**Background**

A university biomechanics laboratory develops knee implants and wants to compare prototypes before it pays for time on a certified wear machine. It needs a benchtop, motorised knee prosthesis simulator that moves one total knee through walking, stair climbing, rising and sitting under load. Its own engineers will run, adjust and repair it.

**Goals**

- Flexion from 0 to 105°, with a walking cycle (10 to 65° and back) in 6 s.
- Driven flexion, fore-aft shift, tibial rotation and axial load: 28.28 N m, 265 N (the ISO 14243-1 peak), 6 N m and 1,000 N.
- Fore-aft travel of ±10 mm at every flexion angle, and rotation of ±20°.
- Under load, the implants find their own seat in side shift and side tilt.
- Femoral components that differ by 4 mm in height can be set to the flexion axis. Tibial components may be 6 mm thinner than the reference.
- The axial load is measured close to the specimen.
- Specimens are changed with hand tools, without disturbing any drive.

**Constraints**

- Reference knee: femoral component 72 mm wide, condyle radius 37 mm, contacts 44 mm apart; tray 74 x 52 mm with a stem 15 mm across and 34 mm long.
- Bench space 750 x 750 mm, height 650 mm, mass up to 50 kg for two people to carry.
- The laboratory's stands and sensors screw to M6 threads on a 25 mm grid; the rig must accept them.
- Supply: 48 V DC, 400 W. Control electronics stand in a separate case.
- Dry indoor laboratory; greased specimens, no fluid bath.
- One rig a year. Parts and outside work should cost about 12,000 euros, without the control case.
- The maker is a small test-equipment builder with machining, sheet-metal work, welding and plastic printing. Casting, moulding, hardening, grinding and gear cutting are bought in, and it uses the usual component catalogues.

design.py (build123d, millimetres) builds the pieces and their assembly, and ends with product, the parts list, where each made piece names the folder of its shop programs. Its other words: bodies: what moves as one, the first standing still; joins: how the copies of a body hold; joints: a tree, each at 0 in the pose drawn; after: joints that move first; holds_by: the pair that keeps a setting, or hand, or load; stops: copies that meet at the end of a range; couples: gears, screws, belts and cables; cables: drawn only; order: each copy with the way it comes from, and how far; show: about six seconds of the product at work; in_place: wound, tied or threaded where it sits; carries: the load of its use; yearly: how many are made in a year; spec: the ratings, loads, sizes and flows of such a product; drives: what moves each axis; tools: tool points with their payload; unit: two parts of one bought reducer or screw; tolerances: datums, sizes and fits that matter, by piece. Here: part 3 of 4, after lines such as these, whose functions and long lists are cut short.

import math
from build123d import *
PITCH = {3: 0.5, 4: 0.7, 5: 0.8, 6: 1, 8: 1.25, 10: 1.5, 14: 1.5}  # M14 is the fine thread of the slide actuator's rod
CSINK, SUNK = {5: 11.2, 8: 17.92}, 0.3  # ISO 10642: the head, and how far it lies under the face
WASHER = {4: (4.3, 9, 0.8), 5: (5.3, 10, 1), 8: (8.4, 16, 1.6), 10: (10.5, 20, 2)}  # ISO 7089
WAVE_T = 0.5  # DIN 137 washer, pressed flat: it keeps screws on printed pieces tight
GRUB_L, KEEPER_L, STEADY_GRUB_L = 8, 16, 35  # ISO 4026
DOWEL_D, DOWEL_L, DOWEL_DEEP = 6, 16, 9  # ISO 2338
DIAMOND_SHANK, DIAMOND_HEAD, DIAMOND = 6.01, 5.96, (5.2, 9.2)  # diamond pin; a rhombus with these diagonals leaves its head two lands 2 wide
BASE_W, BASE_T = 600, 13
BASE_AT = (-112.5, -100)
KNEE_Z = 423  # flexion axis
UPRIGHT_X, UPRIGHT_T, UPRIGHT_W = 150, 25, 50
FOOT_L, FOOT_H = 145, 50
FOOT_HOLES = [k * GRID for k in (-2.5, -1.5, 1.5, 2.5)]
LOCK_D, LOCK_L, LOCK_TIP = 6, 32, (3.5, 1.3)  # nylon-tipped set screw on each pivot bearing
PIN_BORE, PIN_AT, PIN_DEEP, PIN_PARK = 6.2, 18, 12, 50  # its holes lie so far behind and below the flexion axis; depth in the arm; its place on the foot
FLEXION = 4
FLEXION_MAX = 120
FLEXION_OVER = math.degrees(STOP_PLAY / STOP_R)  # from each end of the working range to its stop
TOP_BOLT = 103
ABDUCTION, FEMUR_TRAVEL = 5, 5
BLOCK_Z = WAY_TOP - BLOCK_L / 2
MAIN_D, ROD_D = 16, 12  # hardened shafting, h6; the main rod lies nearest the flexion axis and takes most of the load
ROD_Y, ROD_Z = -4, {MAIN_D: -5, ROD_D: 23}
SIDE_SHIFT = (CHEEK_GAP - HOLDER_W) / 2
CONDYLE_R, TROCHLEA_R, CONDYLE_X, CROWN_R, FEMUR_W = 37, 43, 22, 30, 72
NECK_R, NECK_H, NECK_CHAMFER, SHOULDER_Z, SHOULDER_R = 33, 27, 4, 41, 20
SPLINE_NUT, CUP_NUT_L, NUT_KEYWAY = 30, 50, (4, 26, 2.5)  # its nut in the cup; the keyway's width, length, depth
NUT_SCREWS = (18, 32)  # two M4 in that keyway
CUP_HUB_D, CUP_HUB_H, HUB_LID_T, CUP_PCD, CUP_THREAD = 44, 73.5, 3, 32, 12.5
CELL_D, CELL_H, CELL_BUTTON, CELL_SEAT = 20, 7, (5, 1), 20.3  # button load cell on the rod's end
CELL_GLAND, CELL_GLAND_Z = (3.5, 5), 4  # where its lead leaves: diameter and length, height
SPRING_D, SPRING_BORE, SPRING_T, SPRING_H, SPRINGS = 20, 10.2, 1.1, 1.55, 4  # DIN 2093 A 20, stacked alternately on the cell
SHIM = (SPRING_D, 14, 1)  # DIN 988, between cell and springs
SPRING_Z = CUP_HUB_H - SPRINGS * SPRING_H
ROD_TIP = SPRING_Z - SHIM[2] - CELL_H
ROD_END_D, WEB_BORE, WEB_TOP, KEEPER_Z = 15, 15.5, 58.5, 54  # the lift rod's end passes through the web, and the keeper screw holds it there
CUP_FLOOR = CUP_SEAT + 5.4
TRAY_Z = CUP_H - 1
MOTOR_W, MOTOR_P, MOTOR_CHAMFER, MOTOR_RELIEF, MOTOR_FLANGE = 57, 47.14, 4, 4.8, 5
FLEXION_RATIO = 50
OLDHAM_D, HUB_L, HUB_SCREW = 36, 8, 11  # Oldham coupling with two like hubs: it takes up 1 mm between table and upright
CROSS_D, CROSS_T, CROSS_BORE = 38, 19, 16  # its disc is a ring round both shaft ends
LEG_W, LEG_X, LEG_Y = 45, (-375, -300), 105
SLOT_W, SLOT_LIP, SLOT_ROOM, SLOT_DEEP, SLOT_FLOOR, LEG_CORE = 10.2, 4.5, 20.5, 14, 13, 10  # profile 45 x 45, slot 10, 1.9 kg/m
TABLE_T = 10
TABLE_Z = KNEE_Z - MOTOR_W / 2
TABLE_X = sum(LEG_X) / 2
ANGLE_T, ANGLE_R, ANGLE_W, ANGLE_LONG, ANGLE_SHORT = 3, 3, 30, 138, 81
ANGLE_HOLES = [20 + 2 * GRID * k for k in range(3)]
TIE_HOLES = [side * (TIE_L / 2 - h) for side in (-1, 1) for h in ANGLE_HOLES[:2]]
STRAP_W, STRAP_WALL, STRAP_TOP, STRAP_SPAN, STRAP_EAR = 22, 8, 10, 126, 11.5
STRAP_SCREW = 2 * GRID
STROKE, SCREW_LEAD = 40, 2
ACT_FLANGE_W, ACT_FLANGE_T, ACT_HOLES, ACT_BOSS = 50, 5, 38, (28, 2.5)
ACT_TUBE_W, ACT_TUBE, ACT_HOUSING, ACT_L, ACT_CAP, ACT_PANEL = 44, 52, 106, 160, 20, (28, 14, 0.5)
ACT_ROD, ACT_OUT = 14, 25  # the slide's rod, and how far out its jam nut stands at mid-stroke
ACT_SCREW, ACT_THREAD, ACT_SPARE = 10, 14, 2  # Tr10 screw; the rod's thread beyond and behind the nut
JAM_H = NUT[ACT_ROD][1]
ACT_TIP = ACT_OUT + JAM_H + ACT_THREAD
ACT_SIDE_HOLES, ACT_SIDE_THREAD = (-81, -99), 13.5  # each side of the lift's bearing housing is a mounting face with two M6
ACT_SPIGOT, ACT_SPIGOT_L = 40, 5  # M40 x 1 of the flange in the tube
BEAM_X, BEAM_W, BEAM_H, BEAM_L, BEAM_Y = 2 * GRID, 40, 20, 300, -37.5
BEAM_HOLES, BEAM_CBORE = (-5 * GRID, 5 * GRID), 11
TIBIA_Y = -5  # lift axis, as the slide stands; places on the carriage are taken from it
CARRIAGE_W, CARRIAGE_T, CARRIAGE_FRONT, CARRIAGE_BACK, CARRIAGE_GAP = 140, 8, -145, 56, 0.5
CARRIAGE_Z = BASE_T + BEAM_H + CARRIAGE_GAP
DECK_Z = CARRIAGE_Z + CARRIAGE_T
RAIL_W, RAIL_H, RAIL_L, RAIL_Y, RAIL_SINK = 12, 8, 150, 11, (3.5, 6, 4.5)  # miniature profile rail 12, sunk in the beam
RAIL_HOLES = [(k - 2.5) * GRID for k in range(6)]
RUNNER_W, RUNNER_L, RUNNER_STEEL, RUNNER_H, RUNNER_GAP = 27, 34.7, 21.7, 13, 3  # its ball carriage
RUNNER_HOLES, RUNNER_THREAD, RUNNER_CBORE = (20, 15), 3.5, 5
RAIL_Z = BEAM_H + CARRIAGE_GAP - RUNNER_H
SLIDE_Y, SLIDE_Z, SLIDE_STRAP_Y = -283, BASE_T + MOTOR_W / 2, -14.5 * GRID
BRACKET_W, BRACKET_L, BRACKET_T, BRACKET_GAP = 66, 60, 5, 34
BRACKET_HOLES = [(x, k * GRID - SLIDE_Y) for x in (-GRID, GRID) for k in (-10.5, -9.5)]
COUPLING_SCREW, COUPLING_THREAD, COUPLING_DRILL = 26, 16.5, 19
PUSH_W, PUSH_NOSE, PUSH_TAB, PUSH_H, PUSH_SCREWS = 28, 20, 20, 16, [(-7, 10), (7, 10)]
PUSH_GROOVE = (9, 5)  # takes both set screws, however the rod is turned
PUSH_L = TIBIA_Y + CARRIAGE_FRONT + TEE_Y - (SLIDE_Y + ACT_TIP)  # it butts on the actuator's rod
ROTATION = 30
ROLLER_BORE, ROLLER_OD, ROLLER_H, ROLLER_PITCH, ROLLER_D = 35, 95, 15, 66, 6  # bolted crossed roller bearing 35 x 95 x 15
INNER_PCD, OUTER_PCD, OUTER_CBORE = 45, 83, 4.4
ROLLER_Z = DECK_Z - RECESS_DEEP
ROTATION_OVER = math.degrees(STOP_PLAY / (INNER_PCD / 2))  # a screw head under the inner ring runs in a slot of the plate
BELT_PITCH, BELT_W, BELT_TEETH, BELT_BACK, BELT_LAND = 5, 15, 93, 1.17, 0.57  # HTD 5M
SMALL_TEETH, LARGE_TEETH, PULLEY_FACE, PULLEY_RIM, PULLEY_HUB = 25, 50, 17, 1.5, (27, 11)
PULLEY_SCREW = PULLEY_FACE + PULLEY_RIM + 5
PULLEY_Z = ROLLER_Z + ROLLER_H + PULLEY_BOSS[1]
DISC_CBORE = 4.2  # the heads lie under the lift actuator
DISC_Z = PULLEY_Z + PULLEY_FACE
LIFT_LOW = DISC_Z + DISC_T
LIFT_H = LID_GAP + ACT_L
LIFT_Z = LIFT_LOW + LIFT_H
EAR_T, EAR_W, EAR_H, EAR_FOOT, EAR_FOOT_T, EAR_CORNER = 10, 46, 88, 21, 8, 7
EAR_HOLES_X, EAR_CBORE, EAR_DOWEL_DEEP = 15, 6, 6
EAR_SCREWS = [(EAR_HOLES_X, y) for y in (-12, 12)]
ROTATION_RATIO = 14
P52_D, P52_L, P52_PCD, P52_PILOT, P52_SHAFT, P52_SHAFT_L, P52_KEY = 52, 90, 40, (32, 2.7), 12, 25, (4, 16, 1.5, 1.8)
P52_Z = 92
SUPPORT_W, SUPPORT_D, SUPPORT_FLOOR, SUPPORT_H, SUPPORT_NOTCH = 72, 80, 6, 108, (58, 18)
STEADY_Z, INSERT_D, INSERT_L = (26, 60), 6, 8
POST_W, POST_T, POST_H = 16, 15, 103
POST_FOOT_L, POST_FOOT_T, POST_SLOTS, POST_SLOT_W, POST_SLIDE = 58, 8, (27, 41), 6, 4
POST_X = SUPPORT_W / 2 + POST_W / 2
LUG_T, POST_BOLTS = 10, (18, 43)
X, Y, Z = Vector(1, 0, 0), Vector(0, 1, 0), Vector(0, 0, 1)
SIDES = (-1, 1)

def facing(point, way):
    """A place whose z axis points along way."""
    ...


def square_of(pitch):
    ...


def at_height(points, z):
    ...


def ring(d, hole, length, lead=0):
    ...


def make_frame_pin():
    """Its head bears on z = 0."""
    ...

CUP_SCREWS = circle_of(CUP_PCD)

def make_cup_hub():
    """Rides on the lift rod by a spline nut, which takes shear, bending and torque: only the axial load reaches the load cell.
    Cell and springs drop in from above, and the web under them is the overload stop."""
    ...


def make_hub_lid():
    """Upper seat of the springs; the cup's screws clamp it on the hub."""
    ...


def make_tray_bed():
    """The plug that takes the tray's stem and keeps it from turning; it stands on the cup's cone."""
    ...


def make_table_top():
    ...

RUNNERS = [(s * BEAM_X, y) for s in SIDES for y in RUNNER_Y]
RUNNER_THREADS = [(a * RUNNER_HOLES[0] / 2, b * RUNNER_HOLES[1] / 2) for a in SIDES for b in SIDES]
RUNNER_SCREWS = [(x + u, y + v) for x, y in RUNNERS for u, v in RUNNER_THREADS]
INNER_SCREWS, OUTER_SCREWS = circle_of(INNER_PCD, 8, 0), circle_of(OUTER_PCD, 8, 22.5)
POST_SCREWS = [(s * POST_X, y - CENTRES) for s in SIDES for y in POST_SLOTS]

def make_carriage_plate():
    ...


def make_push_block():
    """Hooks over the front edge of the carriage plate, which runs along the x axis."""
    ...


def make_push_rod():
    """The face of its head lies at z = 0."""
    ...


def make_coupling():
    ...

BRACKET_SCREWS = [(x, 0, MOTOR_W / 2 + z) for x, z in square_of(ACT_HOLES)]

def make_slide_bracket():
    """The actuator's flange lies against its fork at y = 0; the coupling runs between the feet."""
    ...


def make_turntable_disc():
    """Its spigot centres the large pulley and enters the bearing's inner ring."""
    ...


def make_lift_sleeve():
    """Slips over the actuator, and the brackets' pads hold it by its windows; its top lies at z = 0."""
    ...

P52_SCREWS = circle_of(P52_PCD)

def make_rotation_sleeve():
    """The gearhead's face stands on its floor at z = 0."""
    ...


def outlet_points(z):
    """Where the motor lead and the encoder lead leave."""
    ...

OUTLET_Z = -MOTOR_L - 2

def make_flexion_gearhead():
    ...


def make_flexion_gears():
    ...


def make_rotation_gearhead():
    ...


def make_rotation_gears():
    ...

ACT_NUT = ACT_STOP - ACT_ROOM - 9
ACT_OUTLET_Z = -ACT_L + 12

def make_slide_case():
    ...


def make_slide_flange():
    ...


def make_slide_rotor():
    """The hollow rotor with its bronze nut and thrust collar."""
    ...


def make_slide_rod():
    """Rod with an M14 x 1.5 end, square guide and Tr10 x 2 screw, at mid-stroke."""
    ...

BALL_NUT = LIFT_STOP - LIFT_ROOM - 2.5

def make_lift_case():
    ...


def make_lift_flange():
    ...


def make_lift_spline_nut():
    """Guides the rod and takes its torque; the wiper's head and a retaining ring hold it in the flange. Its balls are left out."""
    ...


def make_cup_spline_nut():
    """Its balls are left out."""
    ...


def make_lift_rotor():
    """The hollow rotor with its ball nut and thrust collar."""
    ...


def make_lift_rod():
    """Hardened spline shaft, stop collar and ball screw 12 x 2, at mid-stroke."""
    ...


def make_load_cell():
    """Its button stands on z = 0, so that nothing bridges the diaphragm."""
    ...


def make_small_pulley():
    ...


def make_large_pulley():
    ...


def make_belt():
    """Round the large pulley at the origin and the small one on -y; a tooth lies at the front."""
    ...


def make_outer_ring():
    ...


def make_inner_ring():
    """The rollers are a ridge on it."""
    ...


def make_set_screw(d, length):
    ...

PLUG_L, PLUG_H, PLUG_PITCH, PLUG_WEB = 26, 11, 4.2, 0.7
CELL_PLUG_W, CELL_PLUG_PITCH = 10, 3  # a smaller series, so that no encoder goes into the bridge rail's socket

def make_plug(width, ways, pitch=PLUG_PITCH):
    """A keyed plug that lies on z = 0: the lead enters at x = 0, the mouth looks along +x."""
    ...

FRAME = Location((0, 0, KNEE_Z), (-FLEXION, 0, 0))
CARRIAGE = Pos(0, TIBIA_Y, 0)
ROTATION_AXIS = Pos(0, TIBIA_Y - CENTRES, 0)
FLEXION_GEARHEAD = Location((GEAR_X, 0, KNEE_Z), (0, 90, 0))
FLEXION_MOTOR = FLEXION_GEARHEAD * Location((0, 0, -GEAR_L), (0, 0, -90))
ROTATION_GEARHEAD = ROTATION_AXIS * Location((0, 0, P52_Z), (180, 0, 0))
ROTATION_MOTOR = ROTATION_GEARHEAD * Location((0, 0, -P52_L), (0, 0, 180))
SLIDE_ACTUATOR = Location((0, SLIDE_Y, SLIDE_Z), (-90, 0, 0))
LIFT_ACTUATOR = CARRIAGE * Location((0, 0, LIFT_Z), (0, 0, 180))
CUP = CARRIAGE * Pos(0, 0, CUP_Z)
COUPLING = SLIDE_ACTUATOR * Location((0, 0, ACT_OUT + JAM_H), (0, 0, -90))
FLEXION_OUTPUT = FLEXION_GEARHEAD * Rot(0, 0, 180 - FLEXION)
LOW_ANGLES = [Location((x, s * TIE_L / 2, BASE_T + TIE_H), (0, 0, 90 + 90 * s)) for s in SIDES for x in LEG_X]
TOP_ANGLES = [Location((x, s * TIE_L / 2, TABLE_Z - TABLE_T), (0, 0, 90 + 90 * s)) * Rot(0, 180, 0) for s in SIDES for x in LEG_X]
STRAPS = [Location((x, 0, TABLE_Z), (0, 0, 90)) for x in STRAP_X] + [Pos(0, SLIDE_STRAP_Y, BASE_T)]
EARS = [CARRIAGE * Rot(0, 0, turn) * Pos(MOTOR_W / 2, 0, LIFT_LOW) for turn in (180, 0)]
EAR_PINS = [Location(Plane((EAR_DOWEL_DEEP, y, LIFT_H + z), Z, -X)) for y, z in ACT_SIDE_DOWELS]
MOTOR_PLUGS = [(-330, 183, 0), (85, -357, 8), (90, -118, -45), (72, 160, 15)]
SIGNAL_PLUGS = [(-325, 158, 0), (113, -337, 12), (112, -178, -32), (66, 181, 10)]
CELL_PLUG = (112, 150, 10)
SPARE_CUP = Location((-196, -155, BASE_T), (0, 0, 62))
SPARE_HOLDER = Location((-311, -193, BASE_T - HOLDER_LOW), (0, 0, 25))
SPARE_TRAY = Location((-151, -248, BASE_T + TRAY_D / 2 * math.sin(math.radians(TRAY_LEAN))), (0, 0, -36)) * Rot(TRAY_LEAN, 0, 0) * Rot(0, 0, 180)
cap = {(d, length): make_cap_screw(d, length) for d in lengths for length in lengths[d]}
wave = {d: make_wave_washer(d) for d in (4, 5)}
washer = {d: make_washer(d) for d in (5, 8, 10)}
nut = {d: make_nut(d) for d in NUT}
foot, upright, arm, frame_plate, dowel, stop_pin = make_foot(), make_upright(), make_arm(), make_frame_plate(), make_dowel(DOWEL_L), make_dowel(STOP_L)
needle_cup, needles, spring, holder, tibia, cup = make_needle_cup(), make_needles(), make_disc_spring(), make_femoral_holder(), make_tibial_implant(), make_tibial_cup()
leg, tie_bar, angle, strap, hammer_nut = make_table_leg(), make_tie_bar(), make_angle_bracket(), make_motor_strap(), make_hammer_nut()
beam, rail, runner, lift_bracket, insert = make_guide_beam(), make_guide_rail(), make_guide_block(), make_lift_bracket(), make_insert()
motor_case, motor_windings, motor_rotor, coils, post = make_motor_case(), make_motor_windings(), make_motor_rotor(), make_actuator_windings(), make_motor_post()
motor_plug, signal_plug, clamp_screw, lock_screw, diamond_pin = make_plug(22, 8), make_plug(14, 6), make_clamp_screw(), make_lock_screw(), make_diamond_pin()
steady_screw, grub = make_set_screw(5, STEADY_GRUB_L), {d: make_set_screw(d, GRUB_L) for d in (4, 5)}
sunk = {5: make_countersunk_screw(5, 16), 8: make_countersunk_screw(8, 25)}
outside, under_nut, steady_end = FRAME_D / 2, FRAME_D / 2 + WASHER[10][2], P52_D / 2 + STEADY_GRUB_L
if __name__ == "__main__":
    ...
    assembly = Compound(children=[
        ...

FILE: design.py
        *[place * facing((0, ANGLE_T, z), Y) * cap[6, 12] for place in LOW_ANGLES + TOP_ANGLES for z in ANGLE_HOLES],  # Leg screw
        *[place * Location(Plane((0, -SLOT_LIP, z), Z, Y)) * hammer_nut for place in LOW_ANGLES + TOP_ANGLES for z in ANGLE_HOLES],  # Hammer nut
        *[place * Pos(0, y, ANGLE_T) * cap[6, 35] for place in LOW_ANGLES for y in ANGLE_HOLES[:2]],  # Tie screw
        *[place * Pos(0, y, ANGLE_T) * cap[6, 12] for place in TOP_ANGLES for y in ANGLE_HOLES[:2]],  # Table screw
        Pos(TABLE_X, 0, TABLE_Z - TABLE_T) * make_table_top(),  # Table top-1
        *[place * strap for place in STRAPS],  # Motor strap
        *[place * Pos(s * STRAP_SCREW, 0, STRAP_EAR) * cap[6, 20] for place in STRAPS for s in SIDES],  # Strap screw
        FLEXION_MOTOR * motor_case,  # Flexion motor-1
        FLEXION_MOTOR * motor_windings,  # Flexion windings-1
        FLEXION_MOTOR * motor_rotor,  # Flexion rotor-1
        FLEXION_GEARHEAD * make_flexion_gearhead(),  # Flexion gearhead-1
        FLEXION_OUTPUT * make_flexion_gears(),  # Flexion gears-1

        *[Pos(s * BEAM_X, BEAM_Y, BASE_T) * beam for s in SIDES],  # Guide beam
        *[Pos(s * BEAM_X, BEAM_Y + y, BASE_T + BEAM_H - BEAM_CBORE) * cap[6, 20] for s in SIDES for y in BEAM_HOLES],  # Beam screw
        *[Pos(s * BEAM_X, BEAM_Y + RAIL_Y, BASE_T + RAIL_Z) * rail for s in SIDES],  # Guide rail
        *[Pos(s * BEAM_X, BEAM_Y + RAIL_Y + y, BASE_T + RAIL_Z + RAIL_H - RAIL_SINK[2]) * cap[3, 10] for s in SIDES for y in RAIL_HOLES],  # Rail screw
        *[CARRIAGE * Pos(x, y, BASE_T + RAIL_Z) * runner for x, y in RUNNERS],  # Guide block
        SLIDE_ACTUATOR * make_slide_case(),  # Slide motor-1
        SLIDE_ACTUATOR * make_slide_flange(),  # Slide flange-1
        SLIDE_ACTUATOR * coils,  # Slide windings-1
        SLIDE_ACTUATOR * make_slide_rotor(),  # Slide rotor-1
        SLIDE_ACTUATOR * make_slide_rod(),  # Slide lead screw-1
        Pos(0, SLIDE_Y, BASE_T) * make_slide_bracket(),  # Slide bracket-1
        *[facing((x, SLIDE_Y + BRACKET_T, BASE_T + z), Y) * cap[4, 10] for x, _, z in BRACKET_SCREWS],  # Flange screw
        *[Pos(x, SLIDE_Y + y, BASE_T + BRACKET_T) * cap[6, 16] for x, y in BRACKET_HOLES],  # Bracket screw
        SLIDE_ACTUATOR * Pos(0, 0, ACT_OUT) * nut[ACT_ROD],  # Jam nut-1
        COUPLING * make_coupling(),  # Coupling-1
        *[COUPLING * facing(way * (PUSH_GROOVE[0] / 2 + GRUB_L) + Z * COUPLING_SCREW, way) * grub[5] for way in (X, Y)],  # Coupling set screw
        COUPLING * Location((0, 0, ACT_THREAD + PUSH_L), (180, 0, 0)) * make_push_rod(),  # Push rod-1
        CARRIAGE * Pos(0, CARRIAGE_FRONT, CARRIAGE_Z) * make_push_block(),  # Push block-1
        *[CARRIAGE * Pos(x, CARRIAGE_FRONT + y, CARRIAGE_Z + PUSH_H - SUNK) * sunk[5] for x, y in PUSH_SCREWS],  # Push block screw
        CARRIAGE * Pos(0, 0, CARRIAGE_Z) * make_carriage_plate(),  # Carriage plate-1
        *[CARRIAGE * Pos(x, y, DECK_Z - RUNNER_CBORE) * cap[3, 6] for x, y in RUNNER_SCREWS],  # Guide block screw

        CARRIAGE * Pos(0, 0, ROLLER_Z) * make_outer_ring(),  # Spindle bearing outer ring-1
        CARRIAGE * Pos(0, 0, ROLLER_Z) * make_inner_ring(),  # Spindle bearing inner ring-1
        *[CARRIAGE * Pos(x, y, ROLLER_Z + ROLLER_H - OUTER_CBORE) * cap[4, 16] for x, y in OUTER_SCREWS],  # Outer ring screw
        CARRIAGE * facing((0, -INNER_PCD / 2, ROLLER_Z), -Z) * cap[4, 5],  # Rotation stop screw-1
        CARRIAGE * Pos(0, 0, PULLEY_Z) * make_large_pulley(),  # Large pulley-1
        CARRIAGE * Pos(0, 0, DISC_Z) * make_turntable_disc(),  # Turntable disc-1
        *[CARRIAGE * Pos(x, y, LIFT_LOW - DISC_CBORE) * cap[4, 30] for x, y in INNER_SCREWS],  # Disc screw
        CARRIAGE * Pos(0, 0, PULLEY_Z + (PULLEY_FACE - BELT_W) / 2) * make_belt(),  # Timing belt-1

        ROTATION_AXIS * Pos(0, 0, PULLEY_Z) * make_small_pulley(),  # Small pulley-1
        ROTATION_AXIS * facing((0, -P52_SHAFT / 2 - GRUB_L, PULLEY_Z + PULLEY_SCREW), -Y) * grub[5],  # Pulley set screw-1
        ROTATION_MOTOR * motor_case,  # Rotation motor-1
        ROTATION_MOTOR * motor_windings,  # Rotation windings-1
        ROTATION_MOTOR * motor_rotor,  # Rotation rotor-1
        ROTATION_GEARHEAD * make_rotation_gearhead(),  # Rotation gearhead-1
        ROTATION_GEARHEAD * make_rotation_gears(),  # Rotation gears-1
        ROTATION_AXIS * Pos(0, 0, P52_Z) * make_rotation_sleeve(),  # Rotation sleeve-1
        *[ROTATION_AXIS * facing((x, y, P52_Z - SUPPORT_FLOOR), -Z) * wave[5] for x, y in P52_SCREWS],  # Gearhead wave washer
        *[ROTATION_AXIS * facing((x, y, P52_Z - SUPPORT_FLOOR - WAVE_T), -Z) * cap[5, 16] for x, y in P52_SCREWS],  # Gearhead screw
        *[ROTATION_AXIS * facing((0, -SUPPORT_D / 2, P52_Z + z), -Y) * insert for z in STEADY_Z],  # Steady insert
        *[ROTATION_AXIS * facing((0, -steady_end, P52_Z + z), -Y) * steady_screw for z in STEADY_Z],  # Steady screw
        *[ROTATION_AXIS * facing((0, -SUPPORT_D / 2, P52_Z + z), -Y) * nut[5] for z in STEADY_Z],  # Steady nut
        ROTATION_AXIS * Pos(-POST_X, 0, DECK_Z) * post,  # Left post-1
        ROTATION_AXIS * Pos(POST_X, 0, DECK_Z) * post,  # Right post-1
        *[ROTATION_AXIS * facing((s * POST_X, POST_T / 2 + LUG_T, P52_Z + z), Y) * wave[5] for s in SIDES for z in POST_BOLTS],  # Post wave washer
        *[ROTATION_AXIS * facing((s * POST_X, POST_T / 2 + LUG_T + WAVE_T, P52_Z + z), Y) * cap[5, 45] for s in SIDES for z in POST_BOLTS],  # Post bolt
        *[ROTATION_AXIS * facing((s * POST_X, -POST_T / 2, P52_Z + z), -Y) * nut[5] for s in SIDES for z in POST_BOLTS],  # Post nut
        *[CARRIAGE * Pos(x, y, DECK_Z + POST_FOOT_T) * washer[5] for x, y in POST_SCREWS],  # Post washer
        *[CARRIAGE * Pos(x, y, DECK_Z + POST_FOOT_T + WASHER[5][2]) * cap[5, 16] for x, y in POST_SCREWS],  # Post screw

        LIFT_ACTUATOR * make_lift_case(),  # Lift motor-1
        LIFT_ACTUATOR * make_lift_flange(),  # Lift flange-1
        LIFT_ACTUATOR * make_lift_spline_nut(),  # Lift spline nut-1
        LIFT_ACTUATOR * coils,  # Lift windings-1
        LIFT_ACTUATOR * make_lift_rotor(),  # Lift rotor-1
        LIFT_ACTUATOR * make_lift_rod(),  # Lift lead screw-1
        CARRIAGE * Pos(0, 0, LIFT_Z - ACT_TUBE) * make_lift_sleeve(),  # Lift sleeve-1
        *[place * lift_bracket for place in EARS],  # Lift bracket
        *[place * EAR_PINS[0] * dowel for place in EARS],  # Lift side dowel
        *[place * EAR_PINS[1] * diamond_pin for place in EARS],  # Lift diamond pin
        *[place * facing((EAR_T - EAR_CBORE, 0, LIFT_H + z), X) * cap[6, 16] for place in EARS for z in ACT_SIDE_HOLES],  # Lift side screw
        *[place * Pos(EAR_HOLES_X, 0, EAR_FOOT_T - DOWEL_L) * dowel for place in EARS],  # Lift foot dowel
        *[place * Pos(x, y, EAR_FOOT_T) * cap[5, 16] for place in EARS for x, y in EAR_SCREWS],  # Lift foot screw
        CUP * make_cup_hub(),  # Cup hub-1
        CUP * Rot(0, 0, 180) * make_cup_spline_nut(),  # Cup spline nut-1
        *[CUP * facing((NUT_KEYWAY[2] - SPLINE_NUT / 2 - GRUB_L, 0, z), -X) * grub[4] for z in NUT_SCREWS],  # Hub set screw
        CUP * facing((CUP_HUB_D / 2, 0, KEEPER_Z), X) * make_set_screw(4, KEEPER_L),  # Keeper screw-1
        CUP * Pos(0, 0, ROD_TIP) * make_load_cell(),  # Load cell-1
        CUP * Pos(0, 0, ROD_TIP + CELL_H) * ring(*SHIM),  # Spring shim-1
        *[CUP * Location((0, 0, SPRING_Z + (k + k % 2) * SPRING_H), (180 * (k % 2), 0, 0)) * spring for k in range(SPRINGS)],  # Overload spring
        CUP * Pos(0, 0, CUP_HUB_H) * make_hub_lid(),  # Hub lid-1
        CUP * cup,  # Tibial cup-1

        *[CUP * Pos(x, y, CUP_FLOOR) * wave[4] for x, y in CUP_SCREWS],  # Cup wave washer
        *[CUP * Pos(x, y, CUP_FLOOR + WAVE_T) * cap[4, 20] for x, y in CUP_SCREWS],  # Cup screw
        CUP * make_tray_bed(),  # Tray bed-1
        CUP * Pos(0, 0, TRAY_Z) * tibia,  # Tibial implant-1

        SPARE_CUP * cup,  # Spare cup-1
        SPARE_HOLDER * holder,  # Spare holder-1
        SPARE_TRAY * tibia,  # Spare tibial implant-1
        Pos(UPRIGHT_X, PIN_PARK, BASE_T + FOOT_H) * make_frame_pin(),  # Frame pin-1
        *[Location((x, y, BASE_T), (0, 0, turn)) * motor_plug for x, y, turn in MOTOR_PLUGS],  # Motor plug
        *[Location((x, y, BASE_T), (0, 0, turn)) * signal_plug for x, y, turn in SIGNAL_PLUGS],  # Signal plug
        Location((*CELL_PLUG[:2], BASE_T), (0, 0, CELL_PLUG[2])) * make_plug(CELL_PLUG_W, 6, CELL_PLUG_PITCH),  # Load cell plug-1
    ])


# ======== The product
def copies(name, *numbers):
    """copies("Arm", 2) gives both arms; copies("Leg screw", 4, 6) those from 4 to 6."""
    first, last = numbers if len(numbers) == 2 else (1, *numbers)
    return [f"{name}-{k}" for k in range(first, last + 1)]


def each(count, *names):
    return [copy for name in names for copy in copies(name, count)]


def one(*names):
    return each(1, *names)


def put(what, way=None, travel=30):
    step = {"put": [what] if isinstance(what, str) else what}
    return step if way is None else {**step, "from": list(way), "travel": travel}


def made(folder, material="aluminium 6061-T6", finish="aluminium", **more):
    return {"folder": folder, "material": material, "finish": finish, **more}


def unit(name, material, finish, grams, threads=(), **more):
    return {"bought": name, "material": material, "finish": finish, "grams": grams, **({"threads": list(threads)} if threads else {}), **more}


def thread(d, start, way, length, male=False, pitch=None):
    return {"male": male, "d": d, "pitch": pitch or PITCH[d], "from": list(start), "to": list(Vector(start) + way * length)}


def geared_motor(axis, name, gearhead_grams, gear_grams, threads=()):
    return {f"{axis} motor": unit(name, "laminated steel", "black paint", 690),
            f"{axis} windings": unit(name, "copper", "copper", 170),
            f"{axis} rotor": unit(name, "steel", "bright steel", 290),
            f"{axis} gearhead": unit(name, "steel", "bright steel", gearhead_grams, threads),
            f"{axis} gears": unit(name, "steel", "bright steel", gear_grams)}


def linear_actuator(axis, name, flange_finish, rod_grams, rod_threads=(), sides=()):
    mounts = [thread(4, p, -Z, ACT_FLANGE_T) for p in at_height(square_of(ACT_HOLES), 0)]
    socket, spigot = (thread(ACT_SPIGOT, (0, 0, -ACT_FLANGE_T), -Z, ACT_SPIGOT_L + 2 * (not male), male, pitch=1) for male in (False, True))
    return {f"{axis} motor": unit(name, "aluminium", "black paint", 860, [*sides, socket]),
            f"{axis} flange": unit(name, "aluminium", flange_finish, 35, [*mounts, spigot]),
            f"{axis} windings": unit(name, "copper", "copper", 110),
            f"{axis} rotor": unit(name, "steel", "bright steel", 230),
            f"{axis} lead screw": unit(name, "stainless steel" if rod_threads else "bearing steel", "bright steel", rod_grams, rod_threads)}


def geared_parts(axis):
    return one(*[f"{axis} {part}" for part in ("motor", "windings", "rotor", "gearhead", "gears")])


def actuator_parts(axis):
    return one(*[f"{axis} {part}" for part in ("motor", "flange", "windings", "rotor", "lead screw")])


def point(place, at=(0, 0, 0)):
    return list((place * Pos(*at)).position)


def lead(body, place, z, which, plug, d, way):
    """A cable from outlet 0 or 1 of a motor, along a way over the base, into a plug."""
    start = outlet_points(z)[which]
    out = Vector(point(place, Vector(start) - Y)) - Vector(point(place, start))
    between = [list(p) if isinstance(p[0], str) else ["base", list(p)] for p in way]
    return {"d": d, "finish": "black rubber", "through": [[body, point(place, start), list(out)], *between, plug_entry(plug)]}


def plug_entry(plug):
    x, y, turn = plug
    return ["base", [x, y, BASE_T + PLUG_H / 2], [math.cos(math.radians(turn)), math.sin(math.radians(turn)), 0]]


def pair(name, k):
    """The two copies on side k: 1 is left, 2 right."""
    return copies(name, 2 * k - 1, 2 * k)


def needle_bearing(k):
    return [f"Needle bearing cup-{k}", f"Needle bearing rollers-{k}"]


def guide_steps(k):
    """A ball carriage is slid aside for the rail screw under it."""
    screws, (front, back) = copies("Rail screw", 6 * k - 5, 6 * k), pair("Guide block", k)
    return [{"group": f"guide {k}", "steps": [
        put(f"Guide beam-{k}"), put([f"Guide rail-{k}", front, back], Z), put([screws[n] for n in (0, 2, 3, 5)], Z),
        {**put(screws[1], Z), "aside": {front: [0, 22, 0]}}, {**put(screws[4], Z), "aside": {back: [0, -22, 0]}}]},
        put(f"@guide {k}", Z)]


def arm_steps(k, shaft):
    out = SIDES[k - 1] * X
    return [{"group": f"arm {k}", "steps": [put(f"Arm-{k}"), put(f"Shaft dowel-{k}", out), put(shaft, out), put(f"Shaft screw-{k}", -out)]},
            put(f"@arm {k}", FORWARD, 80)]


def cheek_steps(k, cheek):
    out = SIDES[k - 1] * X
    return [put(f"Cheek dowel-{k}", out), put(cheek, out), put(pair("Cheek screw", k), out), put(f"Stop cap-{k}", out), put(f"Stop cap screw-{k}", out)]


def upright_steps(k):
    """The upright is slid onto its shaft, which lines it up before the foot is screwed down."""
    out = SIDES[k - 1] * X
    return [{"group": f"upright {k}", "steps": [
        put(f"Foot-{k}"), put(pair("Foot dowel", k), Z), put(f"Upright-{k}", Z), put(pair("Upright screw", k), -Z, 70),
        put(f"Stop pin-{k}", -out), put(needle_bearing(k), out)]},
        put(f"Thrust washer-{k}", out, 40), put(f"@upright {k}", out, 45)]


def bracket_steps(k):
    out = SIDES[k - 1] * X
    return [{"group": f"bracket {k}", "steps": [put(f"Lift bracket-{k}"), put([f"Lift side dowel-{k}", f"Lift diamond pin-{k}"], -out), put(f"Lift foot dowel-{k}", -Z)]},
            put(f"@bracket {k}", out), put(pair("Lift side screw", k), out)]


def leg_steps(k):
    low, top, inward = (3 * k - 2, 3 * k), (3 * k + 10, 3 * k + 12), Y if k < 3 else -Y
    return [{"group": f"leg {k}", "steps": [
        put(f"Table leg-{k}"), put(copies("Hammer nut", *low), -Z, 160), put(copies("Hammer nut", *top), Z, 140),
        put([f"Angle bracket-{k}", f"Angle bracket-{k + 4}"], inward), put(copies("Leg screw", *low) + copies("Leg screw", *top), inward, 20)]},
        put(f"@leg {k}", Z, 40), {"put": copies("Tie screw", 2 * k - 1, 2 * k), "path": [[0, 0, 40], [-60 if k % 2 else 60, 0, 0]]}]


def flanks(*points):
    """Faces of the coupling's tongues and slots, which set its backlash."""
    return {"features": [{"at": [s * x, s * y, z], "place": 0.01} for x, y, z in points for s in SIDES]}


def dowelled(points):
    return {"features": [{"at": list(p), "size": "H7", "position": 0.02} for p in points]}


BASE_SCREWS = ([(s * UPRIGHT_X, y) for s in SIDES for y in FOOT_HOLES] + [(x, y) for x in LEG_X for y in TIE_HOLES]
               + [(s * BEAM_X, BEAM_Y + y) for s in SIDES for y in BEAM_HOLES] + [(x, SLIDE_Y + y) for x, y in BRACKET_HOLES] + [(s * STRAP_SCREW, SLIDE_STRAP_Y) for s in SIDES])
NEEDLE_BEARING = "drawn cup needle bearing HK2016, 20 x 26 x 16"
CROSSED_ROLLER = "bolted crossed roller bearing 35 x 95 x 15, static 22.3 kN"
PROFILE_RAIL = "profile rail miniature 12, 150 long, with two standard carriages, 2.84 kN"
SLIDE_UNIT = f"captive lead screw linear actuator, NEMA 23 stepper 1.3 N m 48 V 3 A with encoder, Tr10 x {SCREW_LEAD}, stroke {STROKE}, 1000 N"
LIFT_UNIT = (f"guided ball screw linear actuator, NEMA 23 stepper 1.3 N m 48 V 3 A with encoder, screw 12 x {SCREW_LEAD}, "
             f"ball spline rod 20 for 100 N m of tilt, stroke {STROKE}, 1500 N, side mounting")
FORWARD = Vector(point(Rot(-FLEXION, 0, 0), -Y))  # the swing frame's front and top, as it stands
UPWARD = Vector(point(Rot(-FLEXION, 0, 0), Z))
CONTACT = [0, 0, KNEE_Z - CONDYLE_R]
FLANK_R = (CROSS_BORE + OLDHAM_D) / 4
UNLOADED = {"lift": -15}
FLEXION_RANGE = [round(-FLEXION_OVER - FLEXION, 1), round(FLEXION_MAX + FLEXION_OVER - FLEXION, 1)]  # from stop to stop
ROTATION_RANGE = [round(s * (ROTATION + ROTATION_OVER), 1) for s in SIDES]
AXIAL_LOAD, SHEAR_LOAD = 1000, 265  # the shear is the peak of ISO 14243-1

product = {
    "name": "Benchtop knee prosthesis simulator",
    "yearly": 1,
    "pieces": {
        "Foot": made("foot"),
        "Upright": made("upright"),
        "Frame pin": made("frame_pin", "stainless steel 303", "stainless steel"),
        "Arm": made("arm"),
        "Frame plate": made("frame_plate"),
        "Drive shaft": made("drive_shaft", "case-hardening steel 16MnCr5", "bright steel"),
        "Idle shaft": made("idle_shaft", "case-hardening steel 16MnCr5", "bright steel"),
        "Coupling hub": made("coupling_hub", "alloy steel 42CrMo4", "blackened steel"),
        "Coupling disc": made("coupling_disc", "phosphor bronze", "bronze"),
        "Thrust washer": made("thrust_washer", "acetal (POM)", "white plastic"),
        "Pivot sleeve": made("pivot_sleeve", "hardened shaft steel", "ground steel"),
        "Yoke disc": made("yoke_disc", "acetal (POM)", "white plastic"),
        "Slide block": made("slide_block", "phosphor bronze", "bronze"),
        "Yoke bar": made("yoke_bar"),
        "Left cheek": made("left_cheek"),
        "Right cheek": made("right_cheek"),
        "Main rod": made("main_rod", "hardened shaft steel", "ground steel"),
        "Cross rod": made("cross_rod", "hardened shaft steel", "ground steel"),
        "Main spacer": made("main_spacer", "PLA", "#f3ecd9 plastic"),
        "Cross spacer": made("cross_spacer", "PLA", "#f3ecd9 plastic"),
        "Stop cap": made("stop_cap"),
        "Femoral holder": made("femoral_holder", "PLA", "#f3ecd9 plastic"),
        "Femoral implant": made("femoral_implant", "ABS", "#f3ecd9 plastic"),
        "Tibial implant": made("tibial_implant", "ABS", "#f3ecd9 plastic"),
        "Tibial cup": made("tibial_cup", "PLA", "#0a56b0 plastic"),
        "Tray bed": made("tray_bed", "PLA", "#7a3450 plastic"),
        "Spare cup": made("tibial_cup", "PLA", "#f3ecd9 plastic"),
        "Spare holder": made("femoral_holder", "PLA", "#f3ecd9 plastic"),
        "Spare tibial implant": made("tibial_implant", "ABS", "#f3ecd9 plastic"),
        "Table leg": made("table_leg", "aluminium 6063-T6"),
        "Tie bar": made("tie_bar"),
        "Angle bracket": made("angle_bracket", "mild steel S235", "zinc steel"),
        "Table top": made("table_top"),
        "Motor strap": made("motor_strap"),
        "Guide beam": made("guide_beam"),
        "Carriage plate": made("carriage_plate"),
        "Push block": made("push_block"),
        "Push rod": made("push_rod", "stainless steel 303", "stainless steel"),
        "Coupling": made("coupling", "brass C360", "brass"),
        "Slide bracket": made("slide_bracket"),
        "Cup hub": made("cup_hub"),
        "Hub lid": made("hub_lid", "stainless steel 304", "stainless steel"),
        "Turntable disc": made("turntable_disc"),
        "Lift sleeve": made("lift_sleeve", "PLA", "#8d8882 plastic"),
        "Lift bracket": made("lift_bracket"),
        "Rotation sleeve": made("rotation_sleeve", "ABS", "#8d8882 plastic"),
        "Left post": made("motor_post"),
        "Right post": made("motor_post"),

        "Breadboard": unit("optical breadboard 600 x 600 x 13, M6 on a 25 mm grid, black anodised", "aluminium", "#1d1c20 paint", 12060,
                           [thread(6, (x - BASE_AT[0], y - BASE_AT[1], BASE_T), -Z, BASE_T) for x, y in BASE_SCREWS]),
        **geared_motor("Flexion", f"NEMA 23 stepper motor 1.9 N m 48 V 4 A with encoder and planetary gearbox {FLEXION_RATIO}:1, 30 N m, keyed shaft 14", 760, 440),
        **geared_motor("Rotation", f"NEMA 23 stepper motor 1.9 N m 48 V 4 A with encoder and planetary gearbox {ROTATION_RATIO}:1, 12 N m, keyed shaft 12", 600, 300,
                       [thread(5, p, -Z, 12) for p in at_height(P52_SCREWS, 0)]),
        **linear_actuator("Slide", SLIDE_UNIT, "black paint", 180, [thread(ACT_ROD, (0, 0, ACT_TIP), -Z, ACT_THREAD + JAM_H + ACT_SPARE, male=True)]),
        **linear_actuator("Lift", LIFT_UNIT, "aluminium", 380, sides=[thread(6, (s * MOTOR_W / 2, 0, z), -s * X, ACT_SIDE_THREAD) for s in SIDES for z in ACT_SIDE_HOLES]),
        "Lift spline nut": unit(LIFT_UNIT, "bearing steel", "blackened steel", 190),
        "Cup spline nut": unit("ball spline nut for shaft 20, 30 x 50, keyway 4, 64 N m of tilt", "bearing steel", "ground steel", 140),
        "Load cell": unit("button load cell 2 kN, 20 x 7, 10 V bridge, side lead", "stainless steel", "stainless steel", 14),
        "Overload spring": unit("disc spring DIN 2093 A, 20 x 10.2 x 1.1, 1520 N", "spring steel 51CrV4", "phosphated, dark grey", 2.01),
        "Spring shim": unit("shim ring 14 x 20 x 1, steel, DIN 988", "steel", "bright steel", 1.3),
        "Drive key": unit("square-ended parallel key DIN6885 B 5 x 5 x 16, steel C45", "steel C45", "bright steel", 3.14),
        "Small pulley": unit("timing pulley HTD 5M, 25 teeth, 15 mm belt, bore 12, keyway", "aluminium 6061", "aluminium", 65,
                             [thread(5, (0, -PULLEY_HUB[0] / 2, PULLEY_SCREW), Y, (PULLEY_HUB[0] - P52_SHAFT) / 2)]),
        # Its seller bores, faces and drills the large pulley to order.
        "Large pulley": unit("timing pulley HTD 5M, 50 teeth, 15 mm belt, hubless, bore 35, eight face holes", "aluminium 6061", "aluminium", 165),
        "Timing belt": unit("timing belt HTD 5M, 5 mm pitch, 15 wide, endless, 465 long, 93 teeth", "rubber", "black rubber", 24, flexible=True),
        "Needle bearing cup": unit(NEEDLE_BEARING, "case-hardened sheet steel", "bright steel", 10.5),
        "Needle bearing rollers": unit(NEEDLE_BEARING, "bearing steel 100Cr6", "bright steel", 8.5),
        "Spindle bearing outer ring": unit(CROSSED_ROLLER, "bearing steel", "ground steel", 371),
        "Spindle bearing inner ring": unit(CROSSED_ROLLER, "bearing steel", "ground steel", 249, [thread(4, p, -Z, ROLLER_H) for p in at_height(INNER_SCREWS, ROLLER_H)]),
        "Guide rail": unit(PROFILE_RAIL, "bearing steel", "ground steel", 98),
        "Guide block": unit(PROFILE_RAIL, "bearing steel", "ground steel", 34, [thread(3, p, -Z, RUNNER_THREAD) for p in at_height(RUNNER_THREADS, RUNNER_H)]),
        "Main bush": unit("linear ball bush 16 x 28 x 37, standard, 774 N", "bearing steel", "ground steel", 69),
        "Holder bush": unit("linear ball bush 12 x 21 x 30, standard, 410 N", "bearing steel", "ground steel", 32),
        "Stop pin": unit("hardened dowel pin 6 m6 x 20, steel, ISO 8734", "hardened steel, 60 HRC", "ground steel", 4.44),
        "Lift diamond pin": unit(f"diamond locating pin 6 m6 x 16, head {DIAMOND_HEAD}, hardened and ground", "hardened steel, 60 HRC", "ground steel", 2.9),
        "Bearing set screw": unit("set screw with nylon tip M6 x 32, socket 3", "stainless steel", "stainless steel", 5.6, [thread(LOCK_D, (0, 0, 0), -Z, LOCK_L, male=True)]),
        "Hammer nut": unit("hammer nut for profile 45, slot 10, M6, steel", "mild steel", "zinc steel", 8, [thread(6, (0, 0, 2.5), -Z, 8.5)]),
        "Motor plug": unit("keyed crimp plug, 4.2 mm pitch, 8 ways, 9 A", "PA6", "white plastic", 6),
        "Signal plug": unit("keyed crimp plug, 4.2 mm pitch, 6 ways", "PA6", "white plastic", 4),
        "Load cell plug": unit("keyed crimp plug, 3 mm pitch, 6 ways", "PA6", "white plastic", 3),
        "Steady insert": {"bought": "INSERT M5x8"},
        **{name: {"bought": size, "finish": "zinc steel"} for size, names in {
            "ISO4762 M3x6": ["Guide block screw"],
            "ISO4762 M3x10": ["Rail screw"],
            "ISO4762 M4x5": ["Rotation stop screw"],
            "ISO4762 M4x10": ["Flange screw"],
            "ISO4762 M4x16": ["Outer ring screw"],
            "ISO4762 M4x20": ["Cup screw"],
            "ISO4762 M4x30": ["Disc screw"],
            "ISO4762 M5x12": ["Stop cap screw"],
            "ISO4762 M5x16": ["Gearhead screw", "Post screw", "Lift foot screw"],
            "ISO4762 M5x45": ["Post bolt"],
            "ISO4762 M6x12": ["Leg screw", "Table screw"],
            "ISO4762 M6x16": ["Bracket screw", "Lift side screw"],
            "ISO4762 M6x20": ["Strap screw", "Beam screw"],
            "ISO4762 M6x35": ["Tie screw"],
            "ISO4762 M6x55": ["Foot screw"],
            "ISO4762 M6x75": ["Frame bolt"],
            "ISO4762 M8x25": ["Cheek screw"],
            "ISO4762 M8x40": ["Upright screw"],
            "ISO4762 M10x80": ["Top bolt"],
            "ISO4017 M8x20": ["Clamp screw"],
            "ISO10642 M5x16": ["Push block screw"],
            "ISO10642 M8x25": ["Shaft screw"],
            "ISO4026 M4x8": ["Hub set screw"],
            "ISO4026 M4x16": ["Keeper screw"],
            "ISO4026 M5x8": ["Drive set screw", "Coupling set screw", "Pulley set screw"],
            "ISO4026 M5x35": ["Steady screw"],
            "ISO4032 M5": ["Steady nut", "Post nut"],
            "ISO4032 M6": ["Frame nut"],
            "ISO7040 M10": ["Top nut"],
            "ISO4035 M14x1.5": ["Jam nut"],
            "ISO7089 M5": ["Post washer"],
            "ISO7089 M8": ["Clamp washer"],
            "ISO7089 M10": ["Top washer"],
            "DIN137 M4": ["Cup wave washer"],
            "DIN137 M5": ["Gearhead wave washer", "Post wave washer"],
            "ISO2338 6x16": ["Foot dowel", "Cheek dowel", "Shaft dowel", "Lift side dowel", "Lift foot dowel"],
        }.items() for name in names},
    },
    # Needles, balls, cages and the belt move on their own; the belt is listed with the carriage, each of the others with a piece that it runs on
    "bodies": {
        "base": one("Breadboard"),
        "swing frame": one("Top bolt", "Top nut", "Pivot sleeve", "Drive shaft", "Idle shaft", "Coupling disc", "Drive key", "Flexion gears")
        + each(2, "Arm", "Frame plate", "Top washer", "Yoke disc", "Shaft dowel", "Shaft screw", "Thrust washer", "Coupling hub", "Drive set screw")
        + each(4, "Frame bolt", "Frame nut", "Needle bearing rollers"),
        "yoke": one("Yoke bar", "Left cheek", "Right cheek") + each(4, "Cheek screw") + copies("Needle bearing cup", 3, 4)
        + each(2, "Cheek dowel", "Stop cap", "Stop cap screw"),
        "slide block": each(2, "Slide block", "Clamp screw", "Clamp washer") + one("Main rod", "Cross rod"),
        "femur": one("Femoral holder", "Femoral implant", "Main spacer", "Cross spacer") + each(2, "Main bush", "Holder bush"),
        "carriage": one("Carriage plate", "Slide lead screw", "Jam nut", "Coupling", "Push rod", "Push block", "Spindle bearing outer ring")
        + one("Timing belt", "Rotation motor", "Rotation windings", "Rotation gearhead", "Rotation sleeve", "Left post", "Right post")
        + each(2, "Coupling set screw", "Push block screw", "Steady insert", "Steady screw", "Steady nut") + each(8, "Outer ring screw") + each(16, "Guide block screw")
        + each(4, "Guide block", "Gearhead screw", "Gearhead wave washer", "Post bolt", "Post wave washer", "Post nut", "Post washer", "Post screw"),
        "turntable": one("Spindle bearing inner ring", "Rotation stop screw", "Large pulley", "Turntable disc") + each(8, "Disc screw")
        + one("Lift motor", "Lift flange", "Lift spline nut", "Lift windings", "Lift sleeve") + each(2, "Lift bracket", "Lift foot dowel")
        + each(2, "Lift side dowel", "Lift diamond pin") + each(4, "Lift side screw", "Lift foot screw"),
        "tibia": one("Lift lead screw", "Cup hub", "Cup spline nut", "Keeper screw", "Load cell", "Spring shim", "Hub lid", "Tibial cup", "Tray bed", "Tibial implant")
        + each(2, "Hub set screw") + each(4, "Cup screw", "Cup wave washer") + each(SPRINGS, "Overload spring"),
        "small pulley": one("Small pulley", "Pulley set screw", "Rotation gears"),
        "flexion rotor": one("Flexion rotor"),
        "slide rotor": one("Slide rotor"),
        "rotation rotor": one("Rotation rotor"),
        "lift rotor": one("Lift rotor"),
    },
    # Threads without a wave washer, jam nut or nylon ring take medium thread lock, but for the clamp screws
    # The bearing set screws are only finger-tight, so that the drawn cups stay round
    # The strap screws are drawn to 2.5 N m only, since the ears stand free
    # The top nut is drawn to 20 N m, which presses the sleeve's shoulders on the plates with 80 MPa
    "joins": [
        *[[f"{a}-{k}", f"{b}-{k}", "press"] for a, b in (("Needle bearing cup", "Upright"), ("Stop pin", "Upright"), ("Shaft dowel", "Arm")) for k in (1, 2)],
        *[[c, f"Foot-{k}", "press"] for k in (1, 2) for c in pair("Foot dowel", k)],
        *[[c, "Yoke bar-1", "press"] for c in copies("Cheek dowel", 2) + copies("Needle bearing cup", 3, 4)],
        *[[c, "Slide block-1", "glue"] for c in one("Main rod", "Cross rod")],  # retaining compound
        *[[c, "Femoral holder-1", "glue"] for c in each(2, "Main bush", "Holder bush")],
        *[[f"Lift {pin}-{k}", f"Lift bracket-{k}", "press"] for k in (1, 2) for pin in ("side dowel", "diamond pin", "foot dowel")],
        *[[c, "Rotation sleeve-1", "press"] for c in copies("Steady insert", 2)],  # knurled, and melted in with a hot tip
        ["Femoral implant-1", "Femoral holder-1", "glue"],
        ["Tray bed-1", "Tibial cup-1", "rests"],  # the oval cone and the rib key it; it lifts out with its implant
        ["Tibial implant-1", "Tray bed-1", "glue"],
        ["Frame pin-1", "Foot-2", "rests"],
        *[[c, "Breadboard-1", "rests"] for c in one("Spare cup", "Spare holder", "Spare tibial implant") + each(4, "Motor plug", "Signal plug") + one("Load cell plug")],
    ],
    # With the clamp screws slack, the holder is pushed against a strip under the yoke bar: 5 thick for the reference, and thicker by as much
    # as a component is lower. The screws are then drawn to 15 N m and hold 2.8 kN along the ways,
    # where axial load and shear pull with 730 N at 120 degrees.
    # Change of specimens: with the lift down, the frame at 90 degrees and the stop button pressed, the frame pin is put through the right
    # upright into the arm. The clamp screws are then turned out of the blocks, and holder, rods and
    # slide blocks are drawn out forward as one. That frees the way for the tray bed, which lifts straight out.
    # The axes under "after" have their whole range with the implants apart; in contact, the dishes limit it.
    # The upper half of the lift's stroke is for thinner implants: these two meet at 0.
    "joints": [
        {"name": "flexion", "type": "hinge", "on": "base", "moves": "swing frame", "at": [0, 0, KNEE_Z], "axis": [-1, 0, 0], "range": FLEXION_RANGE},
        {"name": "abduction", "type": "hinge", "on": "swing frame", "moves": "yoke", "at": point(FRAME, (0, 0, TOP_BOLT)), "axis": list(FORWARD),
         "range": [-ABDUCTION, ABDUCTION], "after": UNLOADED, "holds_by": "load"},
        {"name": "proximal-distal", "type": "slide", "on": "yoke", "moves": "slide block", "at": point(FRAME, (0, ROD_Y, BLOCK_Z)), "axis": list(UPWARD),
         "range": [-FEMUR_TRAVEL, 0], "after": UNLOADED, "holds_by": one("Slide block", "Left cheek")},
        {"name": "side shift", "type": "slide", "on": "slide block", "moves": "femur", "at": point(FRAME, (0, ROD_Y, ROD_Z[MAIN_D])), "axis": [1, 0, 0],
         "range": [-SIDE_SHIFT, SIDE_SHIFT], "after": UNLOADED, "holds_by": "load"},
        {"name": "slide", "type": "slide", "on": "base", "moves": "carriage", "at": [0, TIBIA_Y, SLIDE_Z], "axis": [0, 1, 0], "range": [-STROKE / 2, STROKE / 2], "after": UNLOADED},
        {"name": "tibial rotation", "type": "hinge", "on": "carriage", "moves": "turntable", "at": [0, TIBIA_Y, ROLLER_Z], "axis": [0, 0, 1], "range": ROTATION_RANGE, "after": UNLOADED},
        {"name": "lift", "type": "slide", "on": "turntable", "moves": "tibia", "at": [0, TIBIA_Y, LIFT_Z], "axis": [0, 0, 1], "range": [-STROKE / 2, STROKE / 2]},
        {"name": "small pulley", "type": "hinge", "on": "carriage", "moves": "small pulley", "at": point(ROTATION_GEARHEAD), "axis": [0, 0, 1]},
        {"name": "flexion rotor", "type": "hinge", "on": "base", "moves": "flexion rotor", "at": point(FLEXION_MOTOR), "axis": [-1, 0, 0]},
        {"name": "slide rotor", "type": "hinge", "on": "base", "moves": "slide rotor", "at": point(SLIDE_ACTUATOR, (0, 0, ACT_NUT)), "axis": [0, -1, 0]},
        {"name": "rotation rotor", "type": "hinge", "on": "carriage", "moves": "rotation rotor", "at": point(ROTATION_MOTOR), "axis": [0, 0, 1]},
        {"name": "lift rotor", "type": "hinge", "on": "turntable", "moves": "lift rotor", "at": point(LIFT_ACTUATOR, (0, 0, BALL_NUT)), "axis": [0, 0, -1]},
    ],
    "stops": [
        {"joint": "abduction", "at": -ABDUCTION, "between": ["Stop cap-1", "Arm-1"]},
        {"joint": "abduction", "at": ABDUCTION, "between": ["Stop cap-2", "Arm-2"]},
        *[{"joint": "flexion", "at": at, "between": one("Drive shaft", "Stop pin")} for at in FLEXION_RANGE],
        *[{"joint": "tibial rotation", "at": at, "between": one("Rotation stop screw", "Carriage plate")} for at in ROTATION_RANGE],
        {"joint": "proximal-distal", "at": -FEMUR_TRAVEL, "between": one("Clamp screw", "Left cheek")},
        {"joint": "proximal-distal", "at": 0, "between": one("Slide block", "Left cheek")},
        {"joint": "side shift", "at": -SIDE_SHIFT, "between": ["Femoral holder-1", "Slide block-1"]},
        {"joint": "side shift", "at": SIDE_SHIFT, "between": ["Femoral holder-1", "Slide block-2"]},
        *[{"joint": axis.lower(), "at": s * STROKE / 2, "between": one(f"{axis} lead screw", f"{axis} {part}")}
          for axis, out in (("Slide", "flange"), ("Lift", "spline nut")) for s, part in ((-1, "motor"), (1, out))],
    ],
    "couples": [
        {"follows": "flexion rotor", "drive": "flexion", "ratio": FLEXION_RATIO, "between": one("Flexion rotor", "Flexion gears"), "unit": True},
        {"follows": "slide rotor", "drive": "slide", "ratio": 360 / SCREW_LEAD, "between": one("Slide rotor", "Slide lead screw"), "unit": True},
        {"follows": "lift rotor", "drive": "lift", "ratio": 360 / SCREW_LEAD, "between": one("Lift rotor", "Lift lead screw"), "unit": True},
        {"follows": "small pulley", "drive": "tibial rotation", "ratio": LARGE_TEETH / SMALL_TEETH, "between": one("Small pulley", "Large pulley"), "belt": "Timing belt-1"},
        {"follows": "rotation rotor", "drive": "small pulley", "ratio": ROTATION_RATIO, "between": one("Rotation rotor", "Rotation gears"), "unit": True},
    ],
    # The lift presses the tibia on the femur; the replicas run greased. Each peak is set by its driver's current limit.
    "drives": [
        {"joint": "flexion", "by": one("Flexion motor", "Flexion rotor"), "rated": 30, "peak": 45, "speed": 45},
        {"joint": "slide", "by": one("Slide motor", "Slide rotor"), "rated": 600, "peak": AXIAL_LOAD, "speed": 20},
        {"joint": "tibial rotation", "by": one("Rotation motor", "Rotation rotor"), "rated": 10, "peak": 14, "speed": 20},  # the belt sets the peak; the gearhead would give 23
        {"joint": "lift", "by": one("Lift motor", "Lift rotor"), "rated": 1200, "peak": 1500, "speed": 5},
    ],
    "tools": [{"on": "Tibial implant-1", "at": [CONDYLE_X, 0, CONTACT[2]], "payload_kg": 0.5}, {"on": "Femoral implant-1", "at": [CONDYLE_X, 0, CONTACT[2]], "payload_kg": 0.5}],
    "carries": [{"on": ["Tibial implant-1"], "newtons": AXIAL_LOAD}],
    # The four closed-loop drivers, controller, supply and stop button are in a case of their own
    # 48 V, 400 W supply, fused 10 A, through the stop button's contactor to the drivers:
    #   driver 1, limited to 2.3 A: flexion motor, Motor plug-1; 1.09 N m x 50 x 0.8 = 44 N m at stall
    #   driver 2, limited to 2.0 A: slide motor, Motor plug-2; 0.87 N m on a lead of 2 at 0.35 = 950 N
    #   driver 3, limited to 1.3 A: rotation motor, Motor plug-3; 0.62 N m x 28 x 0.8 = 14 N m
    #   driver 4, limited to 1.2 A: lift motor, Motor plug-4; 0.52 N m on a lead of 2 at 0.9 = 1470 N
    # The limits are stored in the drivers, out of the controller's reach. Their alarm outputs lie in series with the stop button,
    # and open the contactor when a motor lags its command by a quarter of a turn.
    # 5 V, 0.5 A logic rail: each motor's encoder to its driver, Signal plug-1 to -4 in the same order.
    # 10 V, 30 mA bridge rail: load cell to the controller's amplifier, Load cell plug-1.
    # Homing, lift first and slide next: each axis creeps to its lower hard stop at a third of its limit, then takes the encoder's next index mark as zero.
    # Flexion creeps to its upper stop too: unless 123 degrees lie between them, the frame pin may still be in, and the drives stay off.
    # Travel limits, by encoder: flexion 0 and 120 degrees, rotation 30 each way, slide and lift 1 mm inside their stops. The lift seeks
    # contact at its homing current, and its upper limit is then set 3 mm above that. Over 1300 N, or with the bridge open, it backs off.
    # Slide and flexion are interlocked, so that yoke and frame clear the cup: from 95 to 120 degrees the slide's rear limit falls evenly
    # to 2 mm behind mid-stroke, and whichever axis reaches that line stops. Over its rated thrust, read from driver 2, the slide backs off.
    # With the replicas in contact, its forward limit falls evenly from 10 mm at 5 degrees of rotation to 5 mm at 20.
    "cables": [
        lead("base", FLEXION_MOTOR, OUTLET_Z, 1, MOTOR_PLUGS[0], 4.5,
             [(-389, -10, 480), (-411, -16, 480), (-427, -20, 452), (-417, -22, 410), (-408, -20, 330), (-406, -16, 70), (-405, 20, 18), (-405, 140, 16), (-380, 180, 17)]),
        lead("base", FLEXION_MOTOR, OUTLET_Z, 0, SIGNAL_PLUGS[0], 4,
             [(-378, 14, 481), (-375, 40, 484), (-368, 98, 446), (-368, 142, 385), (-374, 142, 300), (-376, 144, 70), (-362, 154, 26)]),
        lead("base", SLIDE_ACTUATOR, ACT_OUTLET_Z, 1, MOTOR_PLUGS[1], 4.5,
             [(-2, -424, 118), (-30, -422, 122), (-48, -422, 80), (-46, -424, 25), (-20, -424, 5), (25, -422, 5), (52, -402, 19), (64, -380, 27), (70, -364, 24)]),
        lead("base", SLIDE_ACTUATOR, ACT_OUTLET_Z, 0, SIGNAL_PLUGS[1], 4,
             [(-10, -433, 108), (-28, -434, 112), (-41, -434, 78), (-40, -435, 25), (-18, -435, 6), (25, -432, 6), (48, -412, 26), (58, -380, 36), (72, -350, 33), (94, -341, 22)]),
        lead("carriage", ROTATION_MOTOR, OUTLET_Z, 0, MOTOR_PLUGS[2], 4.5,
             [("carriage", [-9, -202, 252]), ("carriage", [-13, -209, 215]), ("carriage", [8, -205, 184]), (55, -180, 153), (72, -138, 118), (74, -110, 60), (77, -106, 30)]),
        lead("carriage", ROTATION_MOTOR, OUTLET_Z, 1, SIGNAL_PLUGS[2], 4,
             [("carriage", [4, -200, 250]), ("carriage", [8, -205, 218]), (36, -206, 192), (62, -198, 160), (76, -180, 105), (86, -168, 52), (96, -168, 26)]),
        lead("turntable", LIFT_ACTUATOR, ACT_OUTLET_Z, 0, MOTOR_PLUGS[3], 4.5,
             [("turntable", [7, 62, 92]), (0, 105, 98), (-22, 140, 78), (-18, 168, 45), (14, 160, 24), (46, 154, 19)]),
        lead("turntable", LIFT_ACTUATOR, ACT_OUTLET_Z, 1, SIGNAL_PLUGS[3], 4,
             [("turntable", [-6, 62, 94]), (-14, 108, 102), (-36, 150, 82), (-28, 186, 48), (6, 182, 24), (40, 177, 19)]),
        {"d": 3, "finish": "red rubber", "through": [
            ["tibia", point(CUP, (0, CELL_D / 2 + CELL_GLAND[1], ROD_TIP + CELL_GLAND_Z)), [0, 1, 0]],
            *[["tibia", point(CUP, (0, CUP_HUB_D / 2 + 3, z)), [0, 0, -1]] for z in (CUP_NUT_L + 2, NECK_H - 2)],
            ["tibia", [-4, 36, 274]], ["tibia", [-12, 56, 262]], ["base", [-36, 84, 228]], ["base", [-34, 92, 182]], ["base", [-6, 92, 152]],
            ["base", [22, 104, 134]], ["base", [50, 132, 100]], ["base", [76, 142, 45]], ["base", [92, 146, 23]], plug_entry(CELL_PLUG)]},
    ],
    "order": [
        put("Breadboard-1"), *guide_steps(1), *guide_steps(2), put(pair("Beam screw", 1), Z, 35),
        {"group": "slide drive", "steps": [
            put(actuator_parts("Slide")), put("Slide bracket-1", Y, 55), put(copies("Flange screw", 4), Y, 15), put("Jam nut-1", Y), put("Coupling-1", Y), put("Push rod-1", Y),
            put("Coupling set screw-1", Z, 15), put("Coupling set screw-2", X, 15)]},
        put("@slide drive", Z), put(copies("Bracket screw", 4), Z, 20), put("Motor strap-3", Z, 70), put(copies("Strap screw", 5, 6), Z),
        {"group": "carriage", "steps": [put("Carriage plate-1"), put("Push block-1", Z), put(copies("Push block screw", 2), Z)]},
        # The carriage sets the right beam parallel to the left one before it is screwed down.
        put("@carriage", Z), put(copies("Guide block screw", 16), Z, 15), put(pair("Beam screw", 2), Z, 35),
        {"group": "turntable bearing", "steps": [put(one("Spindle bearing outer ring", "Spindle bearing inner ring")), put("Rotation stop screw-1", -Z)]},
        put("@turntable bearing", Z), put(copies("Outer ring screw", 8), Z),
        {"group": "turntable", "steps": [put("Turntable disc-1"), put("Large pulley-1", -Z)]},
        put("@turntable", Z), put(copies("Disc screw", 8), Z, 40),
        {"group": "lift", "steps": [put(actuator_parts("Lift") + one("Lift spline nut")), put("Lift sleeve-1", Z, 230), *bracket_steps(1), *bracket_steps(2)]},
        put("@lift", Z), put(copies("Lift foot screw", 4), Z, 20),
